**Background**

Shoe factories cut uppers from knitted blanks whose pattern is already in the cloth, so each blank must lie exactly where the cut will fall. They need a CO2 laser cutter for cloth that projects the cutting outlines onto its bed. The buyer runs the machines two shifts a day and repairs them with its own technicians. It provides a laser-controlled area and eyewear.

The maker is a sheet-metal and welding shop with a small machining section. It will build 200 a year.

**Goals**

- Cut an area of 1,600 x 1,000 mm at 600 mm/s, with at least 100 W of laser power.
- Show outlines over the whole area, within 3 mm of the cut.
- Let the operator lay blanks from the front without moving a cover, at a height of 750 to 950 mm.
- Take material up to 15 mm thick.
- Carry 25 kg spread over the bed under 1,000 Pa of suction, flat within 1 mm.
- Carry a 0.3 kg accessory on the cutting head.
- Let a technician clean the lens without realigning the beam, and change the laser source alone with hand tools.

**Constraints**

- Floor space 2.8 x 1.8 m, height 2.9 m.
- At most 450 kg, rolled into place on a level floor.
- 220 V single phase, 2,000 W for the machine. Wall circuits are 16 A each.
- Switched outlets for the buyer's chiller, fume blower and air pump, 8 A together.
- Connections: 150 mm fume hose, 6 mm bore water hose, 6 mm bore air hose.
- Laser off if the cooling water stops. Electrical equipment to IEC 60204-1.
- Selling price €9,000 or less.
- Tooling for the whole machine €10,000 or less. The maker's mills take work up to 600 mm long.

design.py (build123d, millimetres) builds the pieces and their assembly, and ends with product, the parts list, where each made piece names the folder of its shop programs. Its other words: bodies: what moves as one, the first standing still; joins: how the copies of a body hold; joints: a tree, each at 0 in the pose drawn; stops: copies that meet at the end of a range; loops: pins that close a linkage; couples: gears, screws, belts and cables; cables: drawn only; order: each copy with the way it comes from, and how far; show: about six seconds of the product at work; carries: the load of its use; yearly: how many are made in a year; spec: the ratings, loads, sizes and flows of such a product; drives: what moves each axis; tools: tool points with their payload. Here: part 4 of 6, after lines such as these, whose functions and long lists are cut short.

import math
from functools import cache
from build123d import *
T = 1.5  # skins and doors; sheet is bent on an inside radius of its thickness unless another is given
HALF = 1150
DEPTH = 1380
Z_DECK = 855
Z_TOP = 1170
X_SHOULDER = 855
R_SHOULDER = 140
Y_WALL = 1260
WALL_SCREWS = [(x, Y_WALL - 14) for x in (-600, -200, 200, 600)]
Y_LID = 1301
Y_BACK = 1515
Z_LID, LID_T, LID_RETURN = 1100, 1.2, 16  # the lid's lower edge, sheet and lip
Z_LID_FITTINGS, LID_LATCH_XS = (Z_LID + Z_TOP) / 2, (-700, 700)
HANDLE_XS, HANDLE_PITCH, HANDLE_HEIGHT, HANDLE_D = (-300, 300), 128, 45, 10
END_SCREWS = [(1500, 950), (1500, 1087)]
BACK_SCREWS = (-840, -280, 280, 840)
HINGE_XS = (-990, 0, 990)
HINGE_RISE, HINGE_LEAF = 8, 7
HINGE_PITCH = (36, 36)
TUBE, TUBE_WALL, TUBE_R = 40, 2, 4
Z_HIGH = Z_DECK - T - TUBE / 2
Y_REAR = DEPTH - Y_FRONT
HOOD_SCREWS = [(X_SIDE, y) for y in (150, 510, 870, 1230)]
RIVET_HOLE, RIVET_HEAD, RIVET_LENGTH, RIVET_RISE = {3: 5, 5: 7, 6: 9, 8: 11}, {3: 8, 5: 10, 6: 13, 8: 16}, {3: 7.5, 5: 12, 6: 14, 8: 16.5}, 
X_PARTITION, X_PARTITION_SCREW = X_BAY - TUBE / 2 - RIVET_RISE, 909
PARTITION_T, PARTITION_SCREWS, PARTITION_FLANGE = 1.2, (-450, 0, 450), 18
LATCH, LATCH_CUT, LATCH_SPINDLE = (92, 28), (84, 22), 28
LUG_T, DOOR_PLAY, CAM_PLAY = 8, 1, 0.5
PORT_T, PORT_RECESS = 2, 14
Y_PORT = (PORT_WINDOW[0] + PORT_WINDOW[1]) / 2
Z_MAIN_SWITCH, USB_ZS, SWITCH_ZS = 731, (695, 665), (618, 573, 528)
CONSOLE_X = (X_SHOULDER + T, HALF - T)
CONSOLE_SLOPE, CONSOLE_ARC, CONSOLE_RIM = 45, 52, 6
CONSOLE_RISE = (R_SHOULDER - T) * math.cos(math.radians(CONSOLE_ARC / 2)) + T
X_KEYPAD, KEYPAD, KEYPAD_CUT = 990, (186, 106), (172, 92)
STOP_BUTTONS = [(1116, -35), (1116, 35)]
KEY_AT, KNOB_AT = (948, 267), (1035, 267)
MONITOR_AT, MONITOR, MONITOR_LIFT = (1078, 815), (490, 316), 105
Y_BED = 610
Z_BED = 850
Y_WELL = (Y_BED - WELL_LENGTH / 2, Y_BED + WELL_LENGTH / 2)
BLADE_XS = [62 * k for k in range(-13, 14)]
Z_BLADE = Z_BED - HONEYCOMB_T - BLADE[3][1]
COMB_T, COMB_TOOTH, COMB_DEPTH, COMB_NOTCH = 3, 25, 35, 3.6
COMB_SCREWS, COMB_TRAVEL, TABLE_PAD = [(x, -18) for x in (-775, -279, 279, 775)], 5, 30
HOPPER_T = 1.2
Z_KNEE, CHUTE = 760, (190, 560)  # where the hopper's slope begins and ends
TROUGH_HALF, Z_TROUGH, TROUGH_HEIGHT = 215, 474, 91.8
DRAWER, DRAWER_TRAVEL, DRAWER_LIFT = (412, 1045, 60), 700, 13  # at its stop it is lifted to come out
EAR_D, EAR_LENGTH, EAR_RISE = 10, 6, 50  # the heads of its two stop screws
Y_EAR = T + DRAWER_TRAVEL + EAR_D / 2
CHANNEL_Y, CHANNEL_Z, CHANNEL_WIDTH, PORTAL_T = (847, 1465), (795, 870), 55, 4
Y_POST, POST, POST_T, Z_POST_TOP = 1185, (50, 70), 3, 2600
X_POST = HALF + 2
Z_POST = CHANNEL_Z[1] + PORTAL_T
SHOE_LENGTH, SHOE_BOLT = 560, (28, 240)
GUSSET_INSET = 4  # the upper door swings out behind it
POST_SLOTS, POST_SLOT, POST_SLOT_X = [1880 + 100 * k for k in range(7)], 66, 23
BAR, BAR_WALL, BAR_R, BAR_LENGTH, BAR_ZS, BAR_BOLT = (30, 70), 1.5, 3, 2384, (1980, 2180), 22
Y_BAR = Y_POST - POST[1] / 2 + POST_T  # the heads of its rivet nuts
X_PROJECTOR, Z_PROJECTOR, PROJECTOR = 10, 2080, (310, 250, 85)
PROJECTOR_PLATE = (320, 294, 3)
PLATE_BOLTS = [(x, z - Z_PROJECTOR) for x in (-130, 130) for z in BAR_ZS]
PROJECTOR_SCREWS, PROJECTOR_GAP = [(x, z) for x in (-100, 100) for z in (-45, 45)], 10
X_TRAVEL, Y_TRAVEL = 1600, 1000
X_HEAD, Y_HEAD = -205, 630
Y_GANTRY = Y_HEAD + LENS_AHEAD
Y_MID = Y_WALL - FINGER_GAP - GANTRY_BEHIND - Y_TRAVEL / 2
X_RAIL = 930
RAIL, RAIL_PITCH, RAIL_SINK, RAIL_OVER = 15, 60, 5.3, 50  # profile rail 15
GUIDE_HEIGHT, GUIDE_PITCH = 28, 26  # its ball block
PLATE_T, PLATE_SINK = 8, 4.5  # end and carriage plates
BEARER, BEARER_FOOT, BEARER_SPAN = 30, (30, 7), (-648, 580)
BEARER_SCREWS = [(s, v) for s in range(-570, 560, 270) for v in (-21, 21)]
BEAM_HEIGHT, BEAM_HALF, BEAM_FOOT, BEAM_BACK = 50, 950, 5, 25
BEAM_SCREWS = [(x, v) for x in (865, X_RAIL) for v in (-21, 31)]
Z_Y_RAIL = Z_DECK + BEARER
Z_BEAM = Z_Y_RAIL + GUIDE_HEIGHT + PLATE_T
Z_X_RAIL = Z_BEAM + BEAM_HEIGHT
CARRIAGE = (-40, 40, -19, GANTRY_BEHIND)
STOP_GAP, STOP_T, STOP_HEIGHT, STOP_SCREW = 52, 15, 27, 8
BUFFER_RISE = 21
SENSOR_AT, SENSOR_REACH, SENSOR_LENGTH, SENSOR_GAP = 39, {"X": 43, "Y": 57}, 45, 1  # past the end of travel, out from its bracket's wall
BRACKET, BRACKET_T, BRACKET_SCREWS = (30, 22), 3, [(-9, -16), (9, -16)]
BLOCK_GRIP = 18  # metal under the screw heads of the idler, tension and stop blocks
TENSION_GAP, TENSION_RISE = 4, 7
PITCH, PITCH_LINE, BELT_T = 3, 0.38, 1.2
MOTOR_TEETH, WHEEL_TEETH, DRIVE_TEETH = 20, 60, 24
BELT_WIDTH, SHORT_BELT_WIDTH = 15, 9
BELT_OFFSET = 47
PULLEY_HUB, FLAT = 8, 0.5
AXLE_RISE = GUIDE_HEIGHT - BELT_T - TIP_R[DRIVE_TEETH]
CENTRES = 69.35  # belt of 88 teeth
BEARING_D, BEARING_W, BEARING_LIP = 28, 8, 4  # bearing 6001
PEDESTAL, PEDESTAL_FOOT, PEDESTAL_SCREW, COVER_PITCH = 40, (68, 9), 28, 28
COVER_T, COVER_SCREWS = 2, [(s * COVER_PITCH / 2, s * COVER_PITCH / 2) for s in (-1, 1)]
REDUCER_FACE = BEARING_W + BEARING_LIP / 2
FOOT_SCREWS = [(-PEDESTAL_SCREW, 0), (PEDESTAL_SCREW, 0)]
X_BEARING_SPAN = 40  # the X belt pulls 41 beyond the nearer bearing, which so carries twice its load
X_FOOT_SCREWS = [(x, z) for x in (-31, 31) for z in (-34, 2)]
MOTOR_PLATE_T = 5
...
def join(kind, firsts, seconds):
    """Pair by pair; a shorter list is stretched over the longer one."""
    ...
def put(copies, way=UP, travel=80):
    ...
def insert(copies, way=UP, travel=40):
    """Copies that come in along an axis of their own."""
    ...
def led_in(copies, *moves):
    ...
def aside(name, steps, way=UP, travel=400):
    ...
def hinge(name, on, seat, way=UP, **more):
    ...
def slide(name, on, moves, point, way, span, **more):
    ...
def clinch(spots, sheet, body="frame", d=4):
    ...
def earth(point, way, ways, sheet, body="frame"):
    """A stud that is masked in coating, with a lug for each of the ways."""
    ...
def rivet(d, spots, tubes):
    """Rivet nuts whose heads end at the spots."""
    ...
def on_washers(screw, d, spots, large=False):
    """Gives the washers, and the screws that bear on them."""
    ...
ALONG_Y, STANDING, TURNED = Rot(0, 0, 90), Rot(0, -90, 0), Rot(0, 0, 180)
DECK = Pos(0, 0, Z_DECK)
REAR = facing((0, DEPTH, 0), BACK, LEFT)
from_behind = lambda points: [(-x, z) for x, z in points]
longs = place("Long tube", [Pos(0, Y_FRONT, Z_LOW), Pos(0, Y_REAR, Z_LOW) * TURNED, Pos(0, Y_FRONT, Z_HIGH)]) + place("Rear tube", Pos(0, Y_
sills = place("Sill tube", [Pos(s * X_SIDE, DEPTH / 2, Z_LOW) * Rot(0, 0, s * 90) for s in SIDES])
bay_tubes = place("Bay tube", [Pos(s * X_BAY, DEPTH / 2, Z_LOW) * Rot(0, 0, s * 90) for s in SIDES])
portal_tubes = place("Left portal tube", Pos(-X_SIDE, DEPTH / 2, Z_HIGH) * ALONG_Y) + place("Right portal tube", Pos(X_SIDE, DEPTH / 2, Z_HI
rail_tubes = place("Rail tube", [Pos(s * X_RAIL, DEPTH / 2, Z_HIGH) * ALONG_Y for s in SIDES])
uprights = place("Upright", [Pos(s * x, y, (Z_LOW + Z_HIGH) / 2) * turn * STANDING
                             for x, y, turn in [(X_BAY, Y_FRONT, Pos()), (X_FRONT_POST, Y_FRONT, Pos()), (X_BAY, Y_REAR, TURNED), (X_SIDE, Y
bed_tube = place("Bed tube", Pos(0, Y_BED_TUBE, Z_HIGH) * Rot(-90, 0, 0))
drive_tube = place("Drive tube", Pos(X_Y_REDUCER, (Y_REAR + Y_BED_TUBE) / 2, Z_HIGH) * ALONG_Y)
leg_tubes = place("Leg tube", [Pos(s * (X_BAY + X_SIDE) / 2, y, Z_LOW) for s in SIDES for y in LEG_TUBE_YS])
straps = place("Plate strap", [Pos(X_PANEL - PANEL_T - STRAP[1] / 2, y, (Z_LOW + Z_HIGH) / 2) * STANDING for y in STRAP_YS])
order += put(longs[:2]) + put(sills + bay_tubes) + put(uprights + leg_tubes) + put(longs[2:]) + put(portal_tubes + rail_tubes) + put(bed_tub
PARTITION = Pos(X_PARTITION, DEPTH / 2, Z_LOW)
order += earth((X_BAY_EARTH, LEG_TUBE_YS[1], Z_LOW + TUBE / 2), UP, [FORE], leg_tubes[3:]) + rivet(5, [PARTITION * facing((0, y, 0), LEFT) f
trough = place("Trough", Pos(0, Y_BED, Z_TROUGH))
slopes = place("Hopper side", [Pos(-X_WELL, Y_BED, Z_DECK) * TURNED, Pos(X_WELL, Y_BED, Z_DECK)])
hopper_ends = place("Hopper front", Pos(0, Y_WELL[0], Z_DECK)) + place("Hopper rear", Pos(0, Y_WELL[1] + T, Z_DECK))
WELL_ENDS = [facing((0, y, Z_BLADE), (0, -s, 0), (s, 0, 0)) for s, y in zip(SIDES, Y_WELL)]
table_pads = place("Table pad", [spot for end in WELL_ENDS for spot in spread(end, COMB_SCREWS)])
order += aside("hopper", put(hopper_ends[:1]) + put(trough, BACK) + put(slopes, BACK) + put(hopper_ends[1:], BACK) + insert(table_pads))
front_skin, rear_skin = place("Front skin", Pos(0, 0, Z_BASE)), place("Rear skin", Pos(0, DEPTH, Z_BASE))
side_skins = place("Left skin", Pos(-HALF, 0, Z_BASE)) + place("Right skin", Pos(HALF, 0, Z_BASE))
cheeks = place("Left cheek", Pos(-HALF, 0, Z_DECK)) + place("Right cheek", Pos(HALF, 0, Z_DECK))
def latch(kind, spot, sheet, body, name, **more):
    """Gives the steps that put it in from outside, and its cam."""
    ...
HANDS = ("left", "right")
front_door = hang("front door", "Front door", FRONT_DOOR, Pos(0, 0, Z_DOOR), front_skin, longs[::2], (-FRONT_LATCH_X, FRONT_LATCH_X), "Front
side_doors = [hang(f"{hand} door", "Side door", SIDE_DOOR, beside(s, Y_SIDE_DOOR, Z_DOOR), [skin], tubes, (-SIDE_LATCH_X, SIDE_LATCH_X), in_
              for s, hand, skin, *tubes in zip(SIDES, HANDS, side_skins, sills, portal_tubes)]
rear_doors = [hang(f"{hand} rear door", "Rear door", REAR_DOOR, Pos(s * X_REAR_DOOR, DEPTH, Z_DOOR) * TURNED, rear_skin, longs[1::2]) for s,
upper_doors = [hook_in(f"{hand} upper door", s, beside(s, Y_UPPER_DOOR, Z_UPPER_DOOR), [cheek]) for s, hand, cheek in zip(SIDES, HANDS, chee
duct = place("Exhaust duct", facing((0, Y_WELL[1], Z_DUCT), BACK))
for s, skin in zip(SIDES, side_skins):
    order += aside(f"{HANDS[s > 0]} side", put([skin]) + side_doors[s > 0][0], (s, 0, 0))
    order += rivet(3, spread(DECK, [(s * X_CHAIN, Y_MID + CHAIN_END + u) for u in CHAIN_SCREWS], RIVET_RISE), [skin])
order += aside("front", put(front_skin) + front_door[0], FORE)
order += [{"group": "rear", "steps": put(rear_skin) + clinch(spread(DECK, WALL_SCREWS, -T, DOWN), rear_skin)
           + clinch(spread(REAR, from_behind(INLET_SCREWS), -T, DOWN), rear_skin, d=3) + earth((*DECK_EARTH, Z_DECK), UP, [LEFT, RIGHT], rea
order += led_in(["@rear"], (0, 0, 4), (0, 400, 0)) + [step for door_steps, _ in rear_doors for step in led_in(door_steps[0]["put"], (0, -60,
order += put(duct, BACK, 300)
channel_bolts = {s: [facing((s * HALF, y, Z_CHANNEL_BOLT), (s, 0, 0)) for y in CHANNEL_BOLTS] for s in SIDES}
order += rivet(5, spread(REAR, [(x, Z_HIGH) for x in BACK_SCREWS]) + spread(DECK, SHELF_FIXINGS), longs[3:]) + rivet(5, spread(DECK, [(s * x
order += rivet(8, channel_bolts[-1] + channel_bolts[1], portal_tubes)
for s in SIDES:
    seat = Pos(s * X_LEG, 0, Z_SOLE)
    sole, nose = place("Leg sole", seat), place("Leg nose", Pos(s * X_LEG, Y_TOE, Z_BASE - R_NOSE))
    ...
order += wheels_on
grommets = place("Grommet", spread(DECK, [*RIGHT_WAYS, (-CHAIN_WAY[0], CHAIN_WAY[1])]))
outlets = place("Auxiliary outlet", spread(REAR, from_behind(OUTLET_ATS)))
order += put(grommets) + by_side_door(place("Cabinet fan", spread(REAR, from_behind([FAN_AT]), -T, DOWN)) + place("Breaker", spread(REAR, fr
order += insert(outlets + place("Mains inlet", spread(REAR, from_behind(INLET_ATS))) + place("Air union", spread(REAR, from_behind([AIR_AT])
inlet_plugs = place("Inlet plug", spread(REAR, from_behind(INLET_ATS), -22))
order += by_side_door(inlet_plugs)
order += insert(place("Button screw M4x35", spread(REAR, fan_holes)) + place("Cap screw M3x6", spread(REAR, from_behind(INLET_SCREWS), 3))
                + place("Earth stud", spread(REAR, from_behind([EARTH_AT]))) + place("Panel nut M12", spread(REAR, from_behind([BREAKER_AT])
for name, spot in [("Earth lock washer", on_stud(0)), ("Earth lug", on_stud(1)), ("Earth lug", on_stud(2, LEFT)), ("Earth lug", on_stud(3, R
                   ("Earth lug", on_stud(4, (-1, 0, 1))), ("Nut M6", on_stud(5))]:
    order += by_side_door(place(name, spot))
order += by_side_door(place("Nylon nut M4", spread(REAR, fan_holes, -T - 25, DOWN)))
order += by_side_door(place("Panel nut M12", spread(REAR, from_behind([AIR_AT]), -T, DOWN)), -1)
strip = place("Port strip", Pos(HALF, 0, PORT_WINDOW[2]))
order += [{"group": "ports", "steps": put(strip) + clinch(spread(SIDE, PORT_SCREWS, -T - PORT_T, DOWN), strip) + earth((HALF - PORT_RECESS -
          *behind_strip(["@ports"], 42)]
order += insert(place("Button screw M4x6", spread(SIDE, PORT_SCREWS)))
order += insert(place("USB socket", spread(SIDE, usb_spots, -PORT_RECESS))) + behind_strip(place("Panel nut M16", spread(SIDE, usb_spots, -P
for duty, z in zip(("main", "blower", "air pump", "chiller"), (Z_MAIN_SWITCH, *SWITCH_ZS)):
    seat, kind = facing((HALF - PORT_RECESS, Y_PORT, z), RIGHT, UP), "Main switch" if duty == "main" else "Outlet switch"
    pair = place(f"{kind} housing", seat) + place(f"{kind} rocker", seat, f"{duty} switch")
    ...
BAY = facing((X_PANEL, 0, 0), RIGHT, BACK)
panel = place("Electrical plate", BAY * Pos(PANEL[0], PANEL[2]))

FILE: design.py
standoffs = place("Standoff", spread(BAY, grid(*BOARD_PITCH, *BOARD_AT), -PANEL_T))
controller, drivers = place("Motion controller", spread(BAY, [CONTROLLER_AT])), place("Stepper driver", spread(BAY, DRIVER_ATS))
units = [copy for name, spot in [("Logic supply", LOGIC_AT), ("Motor supply", POWER_AT), ("Computer", COMPUTER_AT), ("Laser supply", LASER_AT)] for copy in place(name, spread(BAY, [spot]))]
din_rail = place("DIN rail", spread(BAY, [DIN_AT]))
clipped = place("Contactor", BAY * Pos(Y_CONTACTOR, DIN_AT[1])) + place("Terminal row", BAY * Pos(Y_TERMINALS, DIN_AT[1]))
clipped += place("Outlet breaker", BAY * Pos(BRANCH_YS[0], DIN_AT[1])) + place("Control breaker", BAY * Pos(BRANCH_YS[1], DIN_AT[1]))
plugs = place("Terminal plug", spread(BAY * Pos(*CONTROLLER_AT), CONTROLLER_PLUGS, CONTROLLER[2]) + [p for spot in DRIVER_ATS for p in spread(BAY * Pos(*spot), DRIVER_PLUGS, DRIVER[2])])
join("press", standoffs, panel)  # clinched like the nuts
join("snap", clipped, din_rail)
join("press", plugs[:6], controller)  # the plugs hold by their contact springs
join("press", plugs[6:], drivers)

order += aside("electrics", put(panel) + insert(standoffs, DOWN) + clinch(spread(BAY, UNIT_SCREWS + TRUNK_SCREWS + DIN_SCREWS, -PANEL_T, DOWN), panel)
               + insert(controller + drivers + units + din_rail + place("Trunking", spread(BAY, TRUNK_ATS)) + place("Interlock board", spread(BAY, [BOARD_AT], STANDOFF - PANEL_T)))
               + insert(place("Button screw M4x6", spread(BAY, UNIT_SCREWS + TRUNK_SCREWS, 2) + spread(BAY, DIN_SCREWS, 1))
                        + place("Cap screw M3x6", spread(BAY, grid(*BOARD_PITCH, *BOARD_AT), STANDOFF - PANEL_T + BOARD[2]))) + insert(clipped + plugs), RIGHT, 300)
order += insert(place("Button screw M5x8", spread(BAY, PANEL_SCREWS)))

# Table
combs = place("Notched bar", [Pos((end * Pos(0, 0, LUG_T + COMB_T / 2)).position) for end in WELL_ENDS])
washers, screws = on_washers("Cap screw M6x12", 6, [spot for end in WELL_ENDS for spot in spread(end, COMB_SCREWS, LUG_T + COMB_T)])
order += put(combs) + insert(washers) + insert(screws)
slats = place("Table slat", [Pos(x, Y_BED, Z_BLADE) * ALONG_Y for x in BLADE_XS])
honeycomb = place("Honeycomb", Pos(0, Y_BED, Z_BED)) + place("Honeycomb rim", Pos(0, Y_BED, Z_BED))
for comb in combs:
    join("rests", slats, [comb])
join("rests", honeycomb[1:], slats[::13])
order += put(slats) + put(honeycomb)

# Guides and drives
MM_PER_DEGREE = DRIVE_TEETH * PITCH / 360
Y_RANGE = [Y_MID + s * Y_TRAVEL / 2 - Y_GANTRY for s in SIDES]
X_RANGE = [s * X_TRAVEL / 2 - X_HEAD for s in SIDES]
slide("Y", "frame", "gantry", (X_RAIL, Y_GANTRY, Z_Y_RAIL + RAIL / 2), BACK, Y_RANGE)
slide("X", "gantry", "carriage", (X_HEAD, Y_GANTRY, Z_X_RAIL + RAIL / 2), RIGHT, X_RANGE)


def guide(axis, idler, seat, travel, side, stands, body, rider, wall):
    """A rail with its ball block, end stops, idler and tensioner, and a home sensor if a wall is given for it."""
    end, axle = travel / 2 + STOP_GAP, seat * facing((-idler_reach(travel), 0, AXLE_RISE), (0, side, 0), RIGHT)
    anchor = block_holes(travel)[2][0]
    steps = put(place(f"{axis} rail", seat, body)) + insert(place("Cap screw M4x16", spread(seat, rail_holes(travel), RAIL - RAIL_SINK), body))
    steps += insert(place(f"{axis} ball block", seat * Pos(stands, 0), rider), RIGHT, end + 35 - stands)
    steps += put(place("Stop block", seat * Pos(end, 0), body) + place("Idler block", seat * Pos(-end, 0), body) + place("Tension block", seat * Pos(anchor, 0), body))
    steps += insert(place("Cap screw M4x35", spread(seat, block_holes(travel)[:2], STOP_HEIGHT), body) + place("Cap screw M4x25", spread(seat, block_holes(travel)[2:], BLOCK_GRIP), body)
                    + place("Cap screw M5x25", spread(seat, idler_holes(travel), BLOCK_GRIP), body) + place("Tension screw", seat * facing((anchor - STOP_T / 2, 0, TENSION_RISE), LEFT), body)
                    + place("Buffer", [seat * facing((s * end, 0, BUFFER_RISE), (-s, 0, 0)) for s in SIDES], body), travel=55)
    if wall:
        shelf = seat * Pos(travel / 2 + SENSOR_AT, side * wall) * Rot(0, 0, 90 - side * 90)
        spot, bracket = [(0, SENSOR_REACH[axis])], place("X sensor bracket" if axis == "X" else "Sensor bracket", shelf, body)
        steps += aside(f"{axis} home", put(bracket) + put(place("Home sensor", spread(shelf, spot, GUIDE_HEIGHT - SENSOR_GAP - SENSOR_LENGTH), body))
                       + insert(place("Sensor nut", spread(shelf, spot) + spread(shelf, spot, -BRACKET_T, DOWN), body)), UP, 80)
        steps += insert(place("Button screw M4x8", [shelf * facing((x, BRACKET_T, z), BACK) for x, z in BRACKET_SCREWS], body), travel=80)
    wheel = place("Idler wheel", axle * Pos(0, 0, DRIVE_START), idler)
    steps += insert(place("Idler spacer", axle * Pos(0, 0, BEARER / 2), body)) + insert(place("Idler hub", axle * Pos(0, 0, DRIVE_START), body) + wheel)
    steps += insert(place("Idler guard", axle * Pos(0, 0, TONGUE_END), body)) + insert(place("Cap screw M8x60", axle * Pos(0, 0, TONGUE_END + COVER_T), body), travel=65)
    hinge(idler, body, axle * Pos(0, 0, BELT_OFFSET))
    return steps, wheel


def bearing(seat, housing, shaft, body, turning):
    outer, inner = place("Bearing outer ring", seat, body), place("Bearing inner ring", seat, turning)
    join("press", outer + inner, housing + shaft)
    return insert(outer + inner, travel=60)


def keyed(name, kind, seat, turning):
    """A pulley whose set screw, put in with threadlocker, bears on the shaft's flat."""
    _, belt, bore, hub = kind
    wheel, length = place(name, seat, turning), 5 if hub else 4
    return wheel, insert(wheel, travel=60) + insert(place(f"Set screw M4x{length}", seat * facing((bore / 2 - FLAT + length, 0, set_screw_level(belt, hub)), RIGHT), turning), travel=15)


def foot_screws(stand, height, body, screws=FOOT_SCREWS):
    return insert(place("Cap screw M5x16", [stand * facing((x, PEDESTAL_FOOT[1] - height, z), BACK) for x, z in screws], body))


def reducer(axis, stand, seat, height, body, span=BEARING_W, screws=FOOT_SCREWS):
    """Motor, 20:60 belt stage and output shaft, whose bearings stand a span apart."""
    turning, flange_face = f"{axis} shaft", seat * Pos(CENTRES, 0, REDUCER_FACE)
    housing, shaft = place(f"{axis} reducer housing", stand, body), place(f"{axis} shaft", seat, turning)
    between = seat * Pos(0, 0, REDUCER_FACE - span)
    steps = put(housing) + bearing(between * Pos(0, 0, -BEARING_W), housing, shaft, body, turning)
    if span > BEARING_W:
        steps += insert(place("Outer spacer", between, body) + place("Inner spacer", between, turning), travel=60)
    steps += bearing(seat * Pos(0, 0, REDUCER_FACE - BEARING_W), housing, shaft, body, turning)
    steps += insert(shaft, DOWN, 120) + insert(place("Motor plate", seat * Pos(0, 0, REDUCER_FACE), body), travel=70)
    steps += insert(place("Countersunk screw M4x12", spread(seat, grid(COVER_PITCH, COVER_PITCH), REDUCER_FACE + MOTOR_PLATE_T), body) + place("Shaft spacer", seat * Pos(0, 0, REDUCER_FACE), turning), travel=70)
    steps = aside(f"{axis} reducer", steps, UP, 150) + foot_screws(stand, height, body, screws)
    steps += insert(place(f"{axis} motor", flange_face, body) + place(f"{axis} motor rotor", flange_face, f"{axis} rotor"), DOWN)
    steps += insert(place("Cap screw M4x16", spread(flange_face, grid(MOTOR_PITCH, MOTOR_PITCH), MOTOR_PLATE_T), body)) + insert(place("Nylon nut M4", spread(flange_face, grid(MOTOR_PITCH, MOTOR_PITCH), -5, DOWN), body), travel=80)
    large, small = keyed("Reducer pulley", REDUCER_PULLEY, seat * Pos(0, 0, WHEEL_START), turning), keyed("Motor pulley", MOTOR_PULLEY, seat * Pos(CENTRES, 0, WHEEL_START), f"{axis} rotor")
    belt = place("Reducer belt", seat * Pos(0, 0, WHEEL_START + 2), body)
    hinge(turning, body, seat)
    hinge(f"{axis} rotor", body, flange_face)
    couples.append({"follows": f"{axis} rotor", "drive": turning, "ratio": WHEEL_TEETH / MOTOR_TEETH, "between": small[0] + large[0], "belt": belt[0]})
    guard = seat * Pos(0, 0, REDUCER_FACE + MOTOR_PLATE_T + GUARD_RISE)
    steps += large[1] + small[1] + [{"put": belt, "in_place": "wound"}]  # the endless belt is slipped over the flanges with the motor loose
    steps += insert(place("Guard post", spread(guard, GUARD_POSTS, -GUARD_RISE), body), travel=60) + insert(place("Reducer guard", guard, body), travel=45)
    return steps + insert(place("Cap screw M3x6", spread(guard, GUARD_POSTS, COVER_T), body), travel=45), shaft


def long_belt(axis, idler, seat, travel, side, wheels, body):
    belt = place(f"{axis} belt", seat * facing((-idler_reach(travel), side * BELT_OFFSET + BELT_WIDTH / 2, AXLE_RISE), FORE, RIGHT), body)
    couples.append({"follows": idler, "drive": f"{axis} shaft", "between": wheels, "belt": belt[0]})
    return belt


def plate_screws(seat, clamp_holes, body):
    """Into the ball block and into the belt clamp, with threadlocker."""
    rise = PLATE_T - PLATE_SINK
    return insert(place("Cap screw M4x8", spread(seat, grid(GUIDE_PITCH, GUIDE_PITCH), rise), body) + place("Cap screw M4x12", spread(seat, clamp_holes, rise), body))


def chain_end(seat, body, screw="Cap screw M3x8"):
    return put(place("Chain end link", seat, body)) + insert(place(screw, spread(seat, [(u, 0) for u in CHAIN_SCREWS], 3), body))


Z_SHAFT = Z_Y_RAIL + AXLE_RISE
Z_PLATE = Z_BEAM - PLATE_T
y_centre = (X_Y_REDUCER, Y_SHAFT, Z_SHAFT)
steps, y_shaft = reducer("Y", facing(y_centre, RIGHT, BACK), facing(y_centre, RIGHT, UP), BEARER + AXLE_RISE, "frame")
order += steps
for s in SIDES:
    seat, line, idler = Pos(s * X_RAIL, Y_MID, Z_Y_RAIL) * ALONG_Y, facing((0, Y_SHAFT, Z_SHAFT), (s, 0, 0), UP), f"{HANDS[s > 0]} idler"
    washers, screws = on_washers("Cap screw M5x16", 5, spread(seat, BEARER_SCREWS, BEARER_FOOT[1] - BEARER))
    order += put(place("Bearer shim", spread(seat, [(u, 0) for u, _ in BEARER_SCREWS[::2]], -BEARER))) + put(place("Rail bearer", seat * Pos(0, 0, -BEARER))) + insert(washers) + insert(screws)
    steps, wheel = guide("Y", idler, seat, Y_TRAVEL, -s, Y_GANTRY - Y_MID, "frame", "gantry", BEARER / 2 if s > 0 else None)
    stand = facing((s * (X_RAIL + END_BEARING_OFFSET), Y_SHAFT, Z_SHAFT), (s, 0, 0), (0, s, 0))
    coupling, shaft, housing = place("Coupling", line * Pos(0, 0, X_COUPLING), "Y shaft"), place("Cross shaft", line * Pos(0, 0, X_COUPLING + SHAFT_GAP / 2), "Y shaft"), place("End bearing housing", stand)
    join("clamp", coupling, y_shaft + shaft)
    order += steps + insert(coupling) + insert(shaft)
    mouth = stand * Pos(0, 0, (BEARING_LIP + BEARING_W) / 2)  # this bearing is only a push fit on the h6 shaft
    order += aside(f"{HANDS[s > 0]} end bearing", put(housing) + bearing(mouth * Pos(0, 0, -BEARING_W), housing, shaft, "frame", "Y shaft")
                   + insert(place("Bearing cover", mouth * Rot(0, 0, 90 - s * 90))) + insert(place("Button screw M4x8", spread(mouth, COVER_SCREWS, COVER_T))), (s, 0, 0), 58)
    drive = keyed("Drive pulley", DRIVE_PULLEY, line * Pos(0, 0, X_RAIL + DRIVE_START), "Y shaft")
    belt = long_belt("Y", idler, seat, Y_TRAVEL, -s, wheel + drive[0], "frame")
    order += foot_screws(stand, BEARER + AXLE_RISE, "frame") + drive[1] + [{"put": belt, "in_place": "wound"}] + chain_end(Pos(s * X_CHAIN, Y_MID + CHAIN_END, Z_DECK + RIVET_RISE) * ALONG_Y, "frame", "Cap screw M3x12")
    plate = Pos(s * X_RAIL, Y_GANTRY, Z_PLATE)
    clamp = place("Belt clamp", plate * Pos(s * BELT_OFFSET, Y_CLAMP, -BELT_T) * ALONG_Y, "gantry")
    order += put(place(f"{HANDS[s > 0].title()} end plate", plate, "gantry")) + put(clamp, (s, 0, 0), 60)
    order += plate_screws(plate, grid(*CLAMP_PITCH[::-1], s * BELT_OFFSET, Y_CLAMP), "gantry")
    order += chain_end(Pos(s * X_CHAIN, Y_GANTRY + CHAIN_END, Z_BEAM) * ALONG_Y, "gantry")
couples.insert(0, {"follows": "Y shaft", "drive": "Y", "ratio": -1 / MM_PER_DEGREE, "between": drive[0] + clamp, "belt": belt[0]})

# Gantry
GANTRY, X_GUIDE = Pos(0, Y_GANTRY, Z_BEAM), Pos(0, Y_GANTRY, Z_X_RAIL)
tray = place("Chain tray", GANTRY * Pos(0, 0, BEAM_FOOT), "gantry")
order += put(place("Gantry beam", GANTRY, "gantry"))
order += aside("tray", put(tray) + clinch(spread(GANTRY, X_CHAIN_SCREWS, BEAM_FOOT, DOWN), tray, "gantry", 3), UP, 80)
order += insert(place("Cap screw M5x12", spread(GANTRY, [(s * x, v) for x, v in BEAM_SCREWS for s in SIDES], BEAM_FOOT), "gantry") + place("Button screw M4x6", spread(GANTRY, TRAY_SCREWS, BEAM_FOOT + T), "gantry"))
order += chain_end(GANTRY * Pos(CHAIN_END, CHAIN_BEHIND, BEAM_FOOT + T), "gantry", "Cap screw M3x6")
steps, wheel = guide("X", "X idler", X_GUIDE, X_TRAVEL, 1, X_HEAD, "gantry", "carriage", BEAM_BACK)
x_centre = (X_REDUCER, Y_GANTRY, Z_X_RAIL + AXLE_RISE)
order += steps + reducer("X", facing(x_centre, BACK, LEFT), facing(x_centre, BACK, RIGHT), BEAM_HEIGHT + AXLE_RISE, "gantry", X_BEARING_SPAN, X_FOOT_SCREWS)[0]
drive = keyed("Drive pulley", DRIVE_PULLEY, facing(x_centre, BACK, RIGHT) * Pos(0, 0, DRIVE_START), "X shaft")
belt = long_belt("X", "X idler", X_GUIDE, X_TRAVEL, 1, wheel + drive[0], "gantry")
SADDLE = X_GUIDE * Pos(X_HEAD, 0, GUIDE_HEIGHT)
clamp = place("Belt clamp", SADDLE * Pos(0, BELT_OFFSET, -BELT_T), "carriage")
couples.insert(0, {"follows": "X shaft", "drive": "X", "ratio": 1 / MM_PER_DEGREE, "between": drive[0] + clamp, "belt": belt[0]})
order += drive[1] + [{"put": belt, "in_place": "wound"}] + put(place("Carriage plate", SADDLE, "carriage")) + put(clamp, BACK, 70)
order += plate_screws(SADDLE, grid(*CLAMP_PITCH, 0, BELT_OFFSET), "carriage")
order += chain_end(SADDLE * Pos(CHAIN_END, CHAIN_BEHIND, PLATE_T), "carriage")


# Optics
def mirror_mount(seat, body):
    """Two springs press the plate's three screws against the face in front of it."""
    steps = insert(place("Mirror plate", seat, body)) + insert(place("Mirror", seat, body)) + insert(place("Mirror ring", seat * Pos(0, 0, MIRROR_T), body))
    steps += insert(place("Adjuster nut", spread(seat, ADJUSTERS, MIRROR_BACK), body) + place("Mirror spring", spread(seat, SPRINGS, MIRROR_BACK), body))
    return steps + insert(place("Adjuster screw", spread(seat, ADJUSTERS, 20 - MIRROR_GAP), body) + place("Cap screw M3x30", spread(seat, SPRINGS, MIRROR_BACK + SPRING_FITTED), body))


def mirror_stand(name, y, side, body):
    seat, foot = facing((X_LASER, y, Z_LASER), (-1, side, 0), (-side, -1, 0)), Pos(X_LASER + PILLAR_OFFSET, y - side * PILLAR_OFFSET, Z_BEAM) * Rot(0, 0, -45 * side)
    steps = put(place("Mirror pillar", foot, body)) + put(place("Mirror frame", seat * Pos(0, 0, -MIRROR_GAP), body)) + insert(place("Cap screw M5x70", spread(foot, [(0, 0)], PILLAR_SINK, DOWN), body), travel=85)
    return aside(name, steps, UP, 150) + insert(place("Cap screw M5x12", spread(foot * Rot(0, 0, 45), grid(0, 2 * PILLAR_SCREW), PILLAR_FLANGE[1]), body), travel=20) + mirror_mount(seat, body)


order += mirror_stand("second mirror", Y_HEAD, -1, "gantry")
HEAD, LENS_CELL = Pos(X_HEAD, Y_HEAD, Z_LASER), Pos(X_HEAD, Y_HEAD, Z_CELL)
head_back = HEAD_HALF + HEAD_PLATE_T
order += aside("head", put(place("Head block", HEAD, "carriage")) + put(place("Head plate", HEAD * Pos(0, head_back), "carriage"), BACK)
               + insert(place("Countersunk screw M4x12", [HEAD * facing((x, head_back, z), BACK) for x, z in HEAD_SCREWS], "carriage"))
               + put(place("Head barrel", HEAD * Pos(0, 0, -HEAD_DROP), "carriage"), DOWN) + mirror_mount(HEAD * HEAD_MIRROR, "carriage")
               + put(place("Lens tube", LENS_CELL, "lens"), DOWN) + put(place("Lens", LENS_CELL * Pos(0, 0, LENS_SEAT), "lens"), DOWN)
               + put(place("Lens O-ring", LENS_CELL * Pos(0, 0, LENS_SEAT - O_RING_GAP / 2), "lens"), DOWN)
               + put(place("Lens ring", LENS_CELL * Pos(0, 0, LENS_SEAT - O_RING_GAP - LENS_RING_NOSE - LENS_RING), "lens"), DOWN) + put(place("Nozzle", LENS_CELL, "lens"), DOWN)
               + insert(place("Air elbow", LENS_CELL * facing((CELL_D / 2 - 1, 0, -AIR_DROP), RIGHT, UP), "lens")
                        + place("Focus screw", facing((X_HEAD, Y_HEAD - LOCK_FLAT - 10, Z_LOCK), FORE), "focus lock")), FORE, 100)
order += insert(place("Cap screw M4x16", [SADDLE * facing((s * HEAD_PLATE_SCREW, CARRIAGE[2] - HEAD_PLATE_T, PLATE_T / 2), FORE) for s in SIDES], "carriage"))
joints.append({"name": "focus lock", "type": "screw", "on": "carriage", "moves": "focus lock", "at": [X_HEAD, Y_HEAD - BARREL_D / 2, Z_LOCK], "axis": list(FORE), "pitch": COARSE[4], "range": [0, 2880], "comes_out": True})
slide("focus", "carriage", "lens", (X_HEAD, Y_HEAD, Z_LOCK), UP, FOCUS, after={"focus lock": 90}, holds_by=["Focus screw-1", "Lens tube-1"])

# Tube housing
back_panel = place("Back panel", Pos(0, Y_BACK, Z_DECK))
end_spots = lambda x: [facing((s * x, y, z), (s if x == HALF else -s, 0, 0)) for s in SIDES for y, z in END_SCREWS]
TAIL = REAR * Pos(0, 0, Y_BACK - DEPTH)
order += aside("back", put(back_panel) + earth((*BACK_EARTH, Z_DECK), UP, [RIGHT], back_panel) + clinch(end_spots(HALF - 2 * T) + spread(DECK, grid(0, 44, *FLOW_AT), -T, DOWN), back_panel), BACK, 100)
washers, screws = on_washers("Cap screw M5x16", 5, spread(REAR, [(x, Z_HIGH) for x in BACK_SCREWS], T), large=True)
order += insert(washers) + insert(screws + place("Water union", spread(TAIL, from_behind(WATER_ATS))))
for spot in [Pos(x, Y_REAR, Z_BEAM) for x in SHELF_XS]:
    shelf = place("Shelf", spot)
    order += aside(shelf[0].lower(), put(shelf) + clinch(spread(spot, SHELF_NUTS, -SHELF_T, DOWN), shelf, d=5))
washers, screws = on_washers("Cap screw M5x16", 5, spread(DECK, SHELF_FIXINGS, SHELF_T))
order += insert(washers) + insert(screws)
order += insert(place("Panel nut M12", spread(TAIL, from_behind(WATER_ATS), -T, DOWN))) + put(place("Flow switch", DECK * Pos(*FLOW_AT))) + led_in(place("Lid switch", Pos(X_LID_SWITCH, Y_BACK - T, Z_LID)), (0, 0, -20), (0, -60, 0), (0, 0, 250))
order += insert(place("Button screw M4x8", spread(DECK, grid(0, 44, *FLOW_AT), 3) + spread(TAIL, from_behind(grid(20, 0, X_LID_SWITCH, Z_LID - 30)))))
Y_MOTOR_LANE, Y_FLOW_LANE, Y_RETURN_LANE = 1424, 1408, 1392  # three leads run along the floor, under the shelves
floor_ties = place("Cable tie", spread(DECK, [(300, Y_MOTOR_LANE), (800, Y_MOTOR_LANE), *[(x, Y_FLOW_LANE) for x in (-720, -150, 500)], *[(x, Y_RETURN_LANE) for x in (-800, 100, 750)]]))
join("glue", floor_ties, back_panel)
order += insert(floor_ties)
order += mirror_stand("first mirror", Y_TUBE, 1, "frame")
seats = [Pos(x, Y_TUBE, Z_LASER) for x in CRADLE_XS]
stands = [Pos(x - CRADLE_OFFSET, Y_TUBE, Z_BEAM) for x in CRADLE_XS]
cradles, caps = place("Tube cradle", seats), place("Cradle cap", seats)
pads = place("Cradle pad", [seat * Rot(turn, 0, 0) for turn in (185, 5) for seat in seats])
glass = place("Laser tube", facing((X_OUTPUT, Y_TUBE, Z_LASER), RIGHT, UP))
tube_ends = place("Tube end", facing((X_OUTPUT, Y_TUBE, Z_LASER), RIGHT, UP)) + place("Anode end", facing((X_OUTPUT + TUBE_LENGTH, Y_TUBE, Z_LASER), LEFT, DOWN))
join("glue", pads, cradles + caps)
join("glue", tube_ends, glass)
join("clamp", pads[2:], glass)
order += put(place("Cradle bracket", stands)) + insert(place("Cap screw M5x10", [p for stand in stands for p in spread(stand, grid(0, 2 * PILLAR_SCREW, 0, -PILLAR_OFFSET), SHELF_T)])) + put(cradles)
order += insert(place("Cap screw M5x16", [seat * facing((-CRADLE_T / 2 - SHELF_T, s * CRADLE_BOLT[0], CRADLE_BOLT[1]), LEFT) for seat in seats for s in SIDES]))
order += put(pads[:2]) + put(glass + tube_ends) + put(pads[2:]) + put(caps) + insert(place("Cap screw M5x40", [p for seat in seats for p in spread(seat, grid(0, 2 * CRADLE_SCREW), 30)]), travel=45)
boot = place("Anode boot", at["Anode end"][0])
clips = place("Hose clip", [Pos(X_OUTPUT + u, Y_TUBE, Z_LASER + TUBE_D / 2 + 6) for u in NIPPLES] + [facing((FLOW_AT[0] + s * 26, FLOW_AT[1], Z_DECK + 16), (s, 0, 0), UP) for s in SIDES]
              + spread(TAIL, from_behind(WATER_ATS), -15, DOWN))
join("press", boot, glass)
join("clamp", clips, glass * 2 + ["Flow switch-1"] * 2 + ["Water union-1", "Water union-2"])
conduit = place("Conduit", Pos(*HV_WAY, Z_CONDUIT))
join("press", conduit, [grommets[RIGHT_WAYS.index(HV_WAY)]])
order += insert(boot, DOWN, 60) + insert(clips, travel=20) + put(conduit, UP, 120)

# Hood, TIG welded at its corners and ground
CONSOLE = Pos(X_KEYPAD, R_SHOULDER, Z_TOP - R_SHOULDER) * Rot(90 - CONSOLE_SLOPE, 0, 0) * Pos(0, 0, CONSOLE_RISE)
ROOF = Pos(0, 0, Z_TOP)
wall = place("Tube wall", Pos(0, Y_WALL, Z_DECK))
shoulders = place("Left shoulder", Pos(-HALF, 0, Z_DECK)) + place("Right shoulder", Pos(HALF, 0, Z_DECK))
lips = place("Shoulder lip", [Pos(s * (X_SHOULDER + T / 2), 0, Z_DECK) for s in SIDES])
console, apron = place("Console plate", CONSOLE), place("Console apron", Pos(HALF, 0, Z_DECK))
console_ends = place("Console end", [CONSOLE * Pos(x - s * CONSOLE_RIM / 2 - X_KEYPAD, 0) for s, x in zip(SIDES, CONSOLE_X)])
for pair in [(shoulders + cheeks, wall), (shoulders, cheeks), (shoulders, lips), (console, shoulders[1:] + apron), (apron, lips[1:] + cheeks[1:]), (console_ends, console)]:
    join("weld", *pair)
hinge_holes = {s: [p for x in HINGE_XS for p in grid(HINGE_PITCH[0], 0, x, Y_LID + s * HINGE_PITCH[1] / 2)] for s in SIDES}
buttons = [(x - X_KEYPAD, v) for x, v in STOP_BUTTONS]
keypad, roof_grommet = place("Keypad", CONSOLE), place("Grommet", spread(ROOF, [PORTAL_WAY]))
join("snap", keypad + roof_grommet, console + shoulders[1:])
steps = put(wall) + put(cheeks) + upper_doors[0][0] + upper_doors[1][0] + put(shoulders) + put(apron, FORE) + insert(console) + insert(console_ends) + put(lips[:1], RIGHT) + put(lips[1:], LEFT)
steps += clinch(spread(ROOF, hinge_holes[-1], -T, DOWN), shoulders[:1] + wall + shoulders[1:], d=6) + earth((WALL_EARTH[0], Y_WALL + T, WALL_EARTH[1]), BACK, [DOWN, RIGHT], wall)
steps += put(roof_grommet) + insert(keypad + place("Keypad display", CONSOLE))
for name, spot in zip(("lower stop button", "upper stop button"), spread(CONSOLE, buttons)):
    pair = place("Stop button body", spot) + place("Stop button head", spot, name)
    slide(name, "frame", name, (spot * Pos(0, 0, EMERGENCY_STOP_RISE)).position, heading(spot, DOWN), (0, EMERGENCY_STOP_TRAVEL), holds_by=pair)
    steps += insert(pair) + insert(place("Stop button nut", spot * Pos(0, 0, EMERGENCY_STOP_PANEL - T)), DOWN) + insert(place("Stop button contacts", spot), DOWN)
for name, fixed, moving, spot, turn in [("key", "Key switch", "Key barrel", KEY_AT, 90), ("power knob", "Power potentiometer", "Power knob", KNOB_AT, 290)]:
    pair = place(fixed, ROOF * Pos(*spot)) + place(moving, ROOF * Pos(*spot), name)
    hinge(name, "frame", ROOF * Pos(*spot), DOWN, range=[0, turn], holds_by=pair)
    steps += insert(pair, travel=50)
steps += insert(place("Panel nut M22", spread(ROOF, [KEY_AT, KNOB_AT], -T, DOWN)), travel=50)
washers, screws = on_washers("Button screw M4x8", 4, spread(DECK, WALL_SCREWS, T) + end_spots(HALF), large=True)
order += aside("hood", steps) + insert(washers, travel=20) + insert(screws, travel=20)
for s in SIDES:
    for copies in on_washers("Cap screw M5x16", 5, spread(DECK, [(s * x, y) for x, y in HOOD_SCREWS], T), large=True):
        order += led_in(copies, (0, 0, 130), (0, -50, 0), (s * 200, 0, 0))
lid, lid_locks = place("Tube lid", Pos(0, Y_LID, Z_TOP), "tube lid"), [f"tube lid latch {k + 1}" for k in range(len(LID_LATCH_XS))]
handle_screws = spread(TAIL, [p for x in HANDLE_XS for p in grid(HANDLE_PITCH, 0, x, Z_LID_FITTINGS)], -LID_T, DOWN)
order += aside("lid", put(lid) + clinch(spread(ROOF, hinge_holes[1], -LID_T, DOWN), lid, "tube lid", 6) + earth((*LID_EARTH, Z_TOP - LID_T), DOWN, [RIGHT], lid, "tube lid")
               + insert(place("Lid handle", spread(TAIL, [(x, Z_LID_FITTINGS) for x in HANDLE_XS]), "tube lid")) + insert(place("Button screw M5x8", handle_screws, "tube lid")))

for x in HINGE_XS:
    order += put(place("Hinge fixed leaf", Pos(x, Y_LID, Z_TOP + HINGE_RISE)) + place("Hinge lid leaf", Pos(x, Y_LID, Z_TOP + HINGE_RISE), "tube lid"))
order += insert(place("Hinge screw", spread(ROOF, hinge_holes[-1], HINGE_LEAF)) + place("Hinge screw", spread(ROOF, hinge_holes[1], HINGE_LEAF), "tube lid"))
hinge("tube lid", "frame", Pos(0, Y_LID, Z_TOP + HINGE_RISE), RIGHT, range=[0, 183], after=dict.fromkeys(lid_locks, 90), holds_by=["Hinge fixed leaf-1", "Hinge lid leaf-1"])
stops.append({"joint": "tube lid", "at": 0, "between": lid + back_panel})
for x, lock in zip(LID_LATCH_XS, lid_locks):  # the hooks go on with the lid open; here they are led in through the beam's window
    outside, cam = latch("Lid latch", facing((x, Y_BACK, Z_LID_FITTINGS), BACK, RIGHT), lid, "tube lid", lock, range=[0, 90])
    order += outside + led_in(cam, (0, -140, 0), (X_LASER - x - LATCH_SPINDLE, 0, 0), (0, 0, -100), (0, -350, 0), (-200, 0, 0))

# Scrap drawer
PAN = Pos(0, Y_WELL[0] - T, Z_TROUGH + T)
drawer = place("Scrap drawer", PAN, "drawer") + place("Drawer front", PAN, "drawer")
ears = place("Cap screw M6x12", [PAN * facing((s * DRAWER[0] / 2, Y_EAR, EAR_RISE), (s, 0, 0)) for s in SIDES], "drawer")
ear_nuts = place("Nut M6", [PAN * facing((s * (DRAWER[0] / 2 - HOPPER_T), Y_EAR, EAR_RISE), (-s, 0, 0)) for s in SIDES], "drawer")
join("weld", drawer[:1], drawer[1:])
slide("drawer", "frame", "drawer", (0, Y_BED, Z_TROUGH + T), FORE, (0, DRAWER_TRAVEL), lifts_off=True, after={"front door latch 1": 180, "front door latch 2": 180, "front door": 90})
stops += [{"joint": "drawer", "at": end, "between": [copy, hopper_ends[0]]} for end, copy in ((0, drawer[1]), (DRAWER_TRAVEL, ears[0]))]
order += [{"group": "scrap drawer", "steps": put(drawer[:1]) + put(drawer[1:], FORE) + insert(ears) + insert(ear_nuts)}]
order += led_in(["@scrap drawer"], (0, 5 - DRAWER_TRAVEL, 0), (0, 0, DRAWER_LIFT), (0, -500, 0))

# Portal
for s in SIDES:
    seat, web = Pos(s * X_POST, Y_POST, Z_POST) * Rot(0, 0, 90 - s * 90), channel_bolts[s]
    order += put(place(f"{HANDS[s > 0].title()} foot channel", Pos(s * HALF, Y_POST, CHANNEL_Z[1])), (s, 0, 0)) + insert(place("Washer M8", [p * Pos(0, 0, PORTAL_T) for p in web]))
    order += insert(place("Cap screw M8x25", [p * Pos(0, 0, PORTAL_T + 1.6) for p in web]), travel=70)
    shoe, post = place("Post shoe", seat), place("Portal post", seat)
    gussets = place("Gusset", [seat * Pos(GUSSET_INSET + PORTAL_T / 2, k * POST[1] / 2) * Rot(0, 0, 90 - k * 90) for k in SIDES])
    join("weld", post + gussets, shoe)
    join("weld", gussets, post)
    bolts = grid(0, 2 * SHOE_BOLT[1], SHOE_BOLT[0])
    order += aside(f"{HANDS[s > 0]} post", put(shoe) + put(post) + put(gussets), (s, 0, 0), 100) + insert(place("Button screw M8x20", spread(seat, bolts)))
    order += insert(place("Nut M8", spread(seat, bolts, -2 * PORTAL_T, DOWN)), travel=20)
MOUNT, BARS = facing((X_PROJECTOR, Y_BAR, Z_PROJECTOR), FORE, RIGHT), facing((0, Y_BAR, 0), FORE, RIGHT)
bolts = []
for z in BAR_ZS:
    bar, ends = place("Crossbar", Pos(0, Y_BAR + RIVET_RISE + BAR[0] / 2, z)), grid(2 * (X_POST + POST_SLOT_X), 2 * BAR_BOLT, 0, z)
    order += aside(f"crossbar at {z}", put(bar) + rivet(6, spread(BARS, ends + [(X_PROJECTOR + x, z) for x, _ in PLATE_BOLTS[::2]]), bar), UP, 700)
    bolts += spread(BARS, ends, POST_T)
order += insert(place("Projector plate", MOUNT)) + insert(place("Button screw M6x20", bolts + spread(MOUNT, PLATE_BOLTS, PROJECTOR_PLATE[2])))
BEAMER = MOUNT * Pos(0, 0, PROJECTOR_PLATE[2] + PROJECTOR_GAP)
order += insert(place("Projector spacer", spread(MOUNT, PROJECTOR_SCREWS, PROJECTOR_PLATE[2])))
order += put(place("Projector", BEAMER) + place("Projector grille", [BEAMER * turn * Pos(PROJECTOR[0] / 2, 0) for turn in (Pos(), TURNED)]), FORE)
order += insert(place("Cap screw M4x20", spread(MOUNT, PROJECTOR_SCREWS, 0, DOWN)))
for _, steps in (*upper_doors, front_door, *side_doors, *rear_doors):
    order += steps
# The partition is slid in between the legs, and swung up beside the hopper
order += [{"put": place("Bay partition", PARTITION), "turn": {"at": [500, DEPTH / 2, Z_KNEE], "axis": list(BACK), "angle": 60}, "path": [[0, 0, -100], [0, -DEPTH, 0]]}]
order += led_in(place("Button screw M5x16", [PARTITION * facing((-PARTITION_T, y, 0), LEFT) for y in PARTITION_SCREWS]), (-20, 0, 0), (0, 0, -100))
order += insert(place("Button screw M4x6", [facing((X_PARTITION_SCREW, DEPTH / 2 + y, Z_HIGH - TUBE / 2 - PARTITION_T), DOWN) for y in PARTITION_SCREWS]), travel=500)
# Cable ties behind the lower crossbar and in the right post
Y_BEHIND_BAR, BAR_LANES, IN_POST = Y_BAR + RIVET_RISE + BAR[0] + 4, (-15, 15), (X_POST + 36, Y_POST + 20)
ties = [(place("Cable tie", [facing((x, Y_BEHIND_BAR - 4, BAR_ZS[0] + z), BACK, RIGHT) for x in (200, 620, 1040) for z in BAR_LANES]), "Crossbar-1"),
        (place("Bundle tie", [facing((X_POST + POST[0] - POST_T, IN_POST[1], z), LEFT, UP) for z in (1340, 1600, 1860)]), "Portal post-2")]
for copies, ground in ties:
    join("glue", copies, [ground])
    order += insert(copies)

monitor = place("Monitor", ROOF * Pos(*MONITOR_AT))
join("rests", monitor, shoulders[1:])
order += put(monitor + place("Monitor screen", ROOF * Pos(*MONITOR_AT)))


# Wiring and hoses

def bent(body, points, d):
    """A run through corner points, each corner rounded to a little over three diameters."""
    corners = [Vector(*p) for p in points]
    ways = [(b - a).normalized() for a, b in zip(corners, corners[1:])]
    marks = [(corners[0], ways[0])]
    for corner, a, b in zip(corners[1:], ways, ways[1:]):
        trim = 3.2 * d * math.tan(math.radians(a.get_angle(b) / 2))
        marks += [(corner - a * trim, a), (corner + b * trim, b)] if trim > 1 else [(corner, (a + b).normalized())]
    return [[body, [round(v, 2) for v in point], [round(v, 4) for v in way]] for point, way in [*marks, (corners[-1], ways[-1])]]


def lead(d, finish, points, *beyond):
    return {"d": d, "finish": finish, "through": [mark for part in (bent("frame", points, d), *beyond) for mark in part]}


def bay(y, z, out):
    return (X_PANEL + out, y, z)


def off(terminal, out):
    return [terminal, bay(*terminal[1:], out)]


def hop(first, second, out):
    return off(first, out) + off(second, out)[::-1]


def ducted(duct, lane, first, second):
    """Both lists begin at a terminal. From their ends the lead drops into its lane of the lower or the upper duct."""
    z, depth = TRUNK_ATS[duct][1] + 7 * (lane % 3 - 1), 9 + 7 * (lane // 3)
    down = lambda run: [*run, (*run[-1][:2], z), bay(run[-1][1], z, depth)]
    return down(first) + down(second)[::-1]


def through(way, seat, top):
    """Down through one of the six seats of a grommet in the deck."""
    return level([(grid(8, 8, *way) + grid(16, 0, *way))[seat]], top)


def past_hv(way, seat, top):
    """Under the deck, forward and away from the 40 kV lead, before it turns to the plate."""
    below = through(way, seat, 812)
    return [*through(way, seat, top), *below, (below[0][0], HV_WAY[1] - 95, below[0][2])]


def tab(z, k, out):
    """From a rocker switch's tab round the corner upright."""
    up, across = ROCKER_SWITCH_TABS[k]
    x = HALF - PORT_RECESS - ROCKER_SWITCH_DEPTH - ROCKER_SWITCH_TAB_L
    return [(x, Y_PORT - across, z + up), (x - 14, Y_PORT - across + 4, z + up), bay(170 - out, z + up, out)]


def on_console(x, v, depth):
    return tuple((CONSOLE * Pos(x - X_KEYPAD, v, -depth)).position)


def loop_tip(fixed, moving, length, lower, upper):
    """How far a drag chain's bend reaches, from the places of its two ends and the heights of its two runs."""
    r = (upper - lower) / 2
    return round((fixed + moving + math.pi * r - length) / 2 + CHAIN_END - r)


def y_chain(x):
    return [["frame", [x, Y_LOOP, Z_CHAIN[0]], list(FORE)], ["gantry", [x, Y_GANTRY - 60, Z_CHAIN[1]], list(BACK)]]


def into_chain(x):
    return [(x, CHAIN_WAY[1], Z_CHAIN[0]), (x, Y_MID + CHAIN_END, Z_CHAIN[0])]


def out_of_chain(x, y):
    return [(x, Y_GANTRY + CHAIN_END, Z_CHAIN[1]), (x, Y_GANTRY + y, Z_CHAIN[1])]


def down_post(seat, z):
    """Inside the right post, and through the roof and the deck of the tube housing."""
    (x, y), post = grid(8, 8, *PORTAL_WAY)[seat], grid(8, 8, *IN_POST)[seat]
    return [(*post, z), (*post, 1290), (x, post[1], 1260), (x, y, 1230), (x, y, 1100), *past_hv(RISER_WAY, seat, 950)]


def along_deck(y, seat, start):
    """Along the floor of the tube housing to the signal grommet."""
    return [(start, y, Z_DECK + 4), (1000, y, Z_DECK + 4), (BAY_WAY[0], y, 900 + 7 * seat), *past_hv(BAY_WAY, seat, 900 + 7 * seat)]


LOWER, UPPER = 0, 1
BROWN, BLUE, EARTH, FLEX, SIGNAL, DC = "#6b3e1e plastic", "#1e5ac8 plastic", "#7fb322 plastic", "black rubber", "grey rubber", "#c0281e plastic"
Z_CHAIN = [z + CHAIN_RISE for z in (Z_DECK + RIVET_RISE, Z_BEAM, Z_BEAM + BEAM_FOOT + T, Z_X_RAIL + GUIDE_HEIGHT + PLATE_T)]
Y_LOOP, X_LOOP = loop_tip(Y_MID, Y_GANTRY, Y_CHAIN_LENGTH, *Z_CHAIN[:2]), loop_tip(0, X_HEAD, X_CHAIN_LENGTH, *Z_CHAIN[2:])
Y_X_CHAIN, Z_X_SHAFT = Y_GANTRY + CHAIN_BEHIND, Z_X_RAIL + AXLE_RISE
X_CHAIN_LOOP = [["gantry", [X_LOOP, Y_X_CHAIN, Z_CHAIN[2]], list(LEFT)], ["carriage", [X_HEAD - 40, Y_X_CHAIN, Z_CHAIN[3]], list(RIGHT)]]
plug = [bay(CONTROLLER_AT[0] + u, CONTROLLER_AT[1] + v + w, CONTROLLER[2] + 10) for u, v in CONTROLLER_PLUGS for w in (-8, 8)]
y_driver, x_driver = [[bay(y + u, z + v + w, DRIVER[2] + 10) for u, v in DRIVER_PLUGS for w in (-8, 8)] for y, z in DRIVER_ATS]
logic, power = [[bay(y + 9.5 * k, z + 8 - size[1] / 2, 16) for k in range(-3, 4)] for (y, z), size in ((LOGIC_AT, LOGIC_SUPPLY), (POWER_AT, POWER_SUPPLY))]
poles_out, poles_in = [[bay(Y_CONTACTOR + 10.5 * (k - 1.5), DIN_AT[1] + s * 29, 59) for k in range(4)] for s in SIDES]
row_in, row_out = [[bay(Y_TERMINALS + 8 * (k - 5.5), DIN_AT[1] + s * 19, 34) for k in range(12)] for s in SIDES]
pads = [bay(BOARD_AT[0] + u, BOARD_AT[1] + v, STANDOFF - PANEL_T + BOARD[2]) for u, v in BOARD_TERMINALS]
ports = [off(bay(COMPUTER_AT[0] + 20 * k, COMPUTER_AT[1] + 60, COMPUTER[2]), 90) for k in range(-3, 4)]
laser_in = [[bay(LASER_AT[0] - LASER_SUPPLY[0] / 2 - u, LASER_AT[1] + v, 68) for u in (10, 35 + 8 * k)] for k, v in enumerate((-78, 54, 40, 26))]
hv_outlet, hv_return = [[(way[0], y, LASER_AT[1] + 95) for y in (LASER_AT[0] + LASER_SUPPLY[0] / 2 + u, way[1])] for u, way in ((14, HV_WAY), (6, RETURN_WAY))]
coil = [bay(Y_CONTACTOR + u, DIN_AT[1] + v, COIL_HEIGHT - 3) for u, v in COIL_TERMINALS]
branch_out, branch_in = [[bay(y, DIN_AT[1] + s * BRANCH_TERMINAL, BRANCH[2] - 3) for y in BRANCH_YS] for s in SIDES]
outlet_earths = [[(x, DEPTH - y, z + 7) for y in (26, 38)] for x, z in OUTLET_ATS]
(live, neutral, ground), (outlet_live, outlet_neutral, outlet_ground) = [
    [[(x + u, DEPTH - y, z + v) for y in (30, reach)] for (u, v), reach in zip(INLET_TABS, reaches)] for (x, z), reaches in zip(INLET_ATS, ((52, 80, 45), (89, 85, 45)))]
fuse_in, fuse_out = [[(BREAKER_AT[0] + u, DEPTH - y, BREAKER_AT[1] - 4) for y in (34 + T, reach)] for u, reach in ((8, 52), (-8, 72))]
bay_lug, door_lug, *deck_lugs, inlet_lug, row_lug, outlet_lug, second_inlet_lug, strip_lug, back_lug, wall_lug, hinge_lug, lid_lug = [
    [tuple((lug * Pos(u, 0, v)).position) for u, v in ((16, 2.7), (36, 2.7), (36, 40))] for lug in at["Earth lug"]]
usb = [[(HALF - PORT_RECESS - 24, Y_PORT, z), (HALF - 48, Y_PORT + 2, z), bay(85, z, 78), bay(135, z, 78)] for z in USB_ZS]
(X_STOP, LOW_STOP), (_, HIGH_STOP) = STOP_BUTTONS
under_roof = lambda spot, u, z: [(spot[0] + u, spot[1], height) for height in (Z_TOP - 40, z)]
to_console_way = lambda seat: [(CONSOLE_WAY[0] + 10 * seat, 115, 1085), *through(CONSOLE_WAY, seat, 1030)]
x_socket = (X_REDUCER + CENTRES + MOTOR / 2 + 6, Y_GANTRY + REDUCER_FACE + 8 - X_MOTOR_LENGTH, Z_X_SHAFT)
y_socket = (X_Y_REDUCER + REDUCER_FACE + 8 - Y_MOTOR_LENGTH, Y_SHAFT, Z_SHAFT + CENTRES + MOTOR / 2 + 6)
y_sensor, x_sensor = [tuple((spot * Pos(0, 0, -3)).position) for spot in at["Home sensor"]]
cathode = [(X_OUTPUT + 14, Y_TUBE - 27, Z_LASER), *[(X_OUTPUT + u, Y_RETURN_LANE, z) for u, z in ((14, Z_LASER), (45, Z_LASER - 40), (45, Z_DECK + 4))]]
anode = [(X_OUTPUT + TUBE_LENGTH + u, Y_TUBE, Z_LASER) for u in (ANODE_STUD, 120)]
from_lid = lambda seat, u, y: [(X_LID_SWITCH + u, Y_BACK - 14, z) for z in (Z_LID - 40, Z_DECK + 4)] + along_deck(y, seat, X_LID_SWITCH + u)
water_out, water_in = [[(X_OUTPUT + u, Y_TUBE, Z_LASER + v) for v in (TUBE_D / 2 + 18, 105)] for u in NIPPLES]
flow_in, flow_out = [[(FLOW_AT[0] + s * u, FLOW_AT[1], Z_DECK + 16) for u in (38, 75)] for s in SIDES]
feed, drain = [[(x, y, z) for y in (Y_BACK - 28, reach)] for (x, z), reach in zip(WATER_ATS, (Y_TUBE - 65, Y_TUBE))]
at_monitor = lambda seat, z: [(MONITOR_AT[0] + 70, MONITOR_AT[1] + v, z) for v in (54, 100)] + [(X_POST - 25, Y_POST + 20, z), *down_post(seat, z)]
at_projector = lambda seat, u: [(X_PROJECTOR + u, y, z) for y, z in ((BEAMER.position.Y, Z_PROJECTOR), (Y_BEHIND_BAR, Z_PROJECTOR), (Y_BEHIND_BAR, BAR_ZS[0] + u))] + [(X_POST - 60, Y_BEHIND_BAR, BAR_ZS[0] + u), *down_post(seat, BAR_ZS[0] + u)]

# Supply rails
#   220 V, 16 A: first inlet, breaker, two-pole main switch, terminal row. It carries 14.3 A rms at the most, on low mains:
#       12.6 A through the contactor to the laser supply (1350 W) and the motor supply (270 W), in 1.5 mm2;
#       2 A through the 4 A control breaker to the logic supply, the monitor and the projector.
#   220 V, 10 A: second inlet, on a wall circuit of its own, 10 A outlet breaker and a two-pole switch for each outlet. It carries 7.1 A
#       at the most: chiller 3.2 A, blower 2.6 A and air pump 0.6 A at 220 V. Its neutral has its own terminal, apart from the machine's.
#       The main switch does not cut it: both plugs are pulled before the bay is opened.
#   Earth: from each inlet to a stud on the welded cabinet; from there to the three outlets, and to the row, whose earth terminals grip
#       the rail and so the plate. The port strip, the bay's door, the back panel, the hood and the tube lid each have a stud and a lead.
#   48 V, 7.3 A from the motor supply: both drivers, which draw 5 A together at the most.
#   24 V, 4.5 A from the logic supply: computer 1.7 A, fan 0.2 A, contactor coil 0.2 A, interlock board 0.03 A,
#       and through the contactor's third pole the controller with keypad and sensors, 1.1 A.
#   32 kV (40 kV to strike), 38 mA from the laser supply: the tube, 1216 W. Its lead has a conduit of its own, and the return its own grommet.
# Loads and inputs
#   Y motor, 5.8 A: driver 1 (8 A), 4 x 0.75 mm2 through the tube housing. X motor, 3.5 A: driver 2, the same cable through the right chain.
#       Both run open loop, without brake or encoder.
#   Home sensors: the controller's X and Y limit inputs, three cores each; the X sensor's runs in the right chain.
#   Contactor coil: through both stop buttons, the key's on contact, the key's start contact, which the contactor's NO contact bridges,
#       and the lid switch. A stop, the key at off or an open lid drops the drives, the laser and the controller, and so ends the job.
#       After a new turn of the key the controller waits: the operator homes the axes and starts from the keypad.
#   Flow switch and the lid switch's second contact: in series with the interlock board's relay. One pole closes the laser supply's
#       protection input, the other the controller's, which halts the job with an alarm until it is started again from the keypad.
#   Laser power: the controller's analogue output, set by layer and speed, goes through the potentiometer, a ceiling set by hand,
#       to IN of the laser supply. Its fire output goes to L.
#   Fan: straight from the logic supply.
# A cable of several cores is drawn as one line, to the first of its terminals
cables = [
    lead(3, BROWN, live + fuse_in[::-1]),
    lead(3, BROWN, ducted(LOWER, 0, [*fuse_out, bay(DEPTH - 72, 560, 45)], tab(Z_MAIN_SWITCH, 2, 40))),
    lead(3, BLUE, ducted(LOWER, 1, neutral, tab(Z_MAIN_SWITCH, 3, 45))),
    lead(3, BROWN, ducted(LOWER, 2, tab(Z_MAIN_SWITCH, 0, 50), off(row_in[0], 55))),
    lead(3, BLUE, ducted(LOWER, 3, tab(Z_MAIN_SWITCH, 1, 55), off(row_in[4], 55))),
    lead(3, EARTH, ground + inlet_lug[::-1]),
    lead(3, EARTH, ducted(LOWER, 2, [*row_lug, bay(DEPTH - 95, 505, 45)], off(row_in[11], 55))),
    lead(3, EARTH, ducted(LOWER, 1, [*strip_lug[:2], bay(*strip_lug[2][1:], 50)], off(row_in[10], 55))),
    lead(3, EARTH, bay_lug + door_lug[::-1]),
    lead(3, EARTH, deck_lugs[0] + back_lug[::-1]),
    lead(3, EARTH, [*deck_lugs[1][:2], (*deck_lugs[1][2][:2], 1000), *wall_lug[::-1]]),
    lead(3, EARTH, hinge_lug + lid_lug[::-1]),
    lead(3, EARTH, [*outlet_lug[:2], (1102, outlet_lug[1][1], 490), (1102, *outlet_earths[2][1][1:]), *outlet_earths[2][::-1]]),  # outlets, looped from one to the next

    *[lead(3, EARTH, first + second[::-1]) for first, second in zip(outlet_earths, outlet_earths[1:])],
    lead(3, EARTH, outlet_ground + second_inlet_lug[::-1]),  # second inlet
    lead(3, BLUE, ducted(LOWER, 13, outlet_neutral, off(row_in[6], 55))),
    lead(3, BROWN, ducted(LOWER, 14, outlet_live, off(branch_in[0], 92))),  # outlet breaker
    lead(3, BROWN, hop(branch_out[0], row_out[2], 92)),
    lead(3, BROWN, hop(row_out[0], branch_in[1], 88)),  # control breaker
    lead(3, BROWN, hop(branch_out[1], row_in[8], 66)),
    lead(6, FLEX, hop(row_out[7], logic[1], 65)),  # logic supply
    lead(6, FLEX, hop(row_out[0], poles_in[1], 100)),  # contactor
    lead(6, FLEX, ducted(LOWER, 3, [*off(poles_out[1], 110), bay(470, 506, 110)], off(power[1], 70))),  # motor supply
    lead(6, FLEX, ducted(LOWER, 6, off(poles_out[0], 85), laser_in[0])),  # laser supply
    *[lead(6, FLEX, ducted(LOWER, lane, off(row_in[k + 1], 75), tab(z, 2, 64 + 7 * k))) for k, (z, lane) in enumerate(zip(SWITCH_ZS, (4, 5, 7)))],  # outlet switches
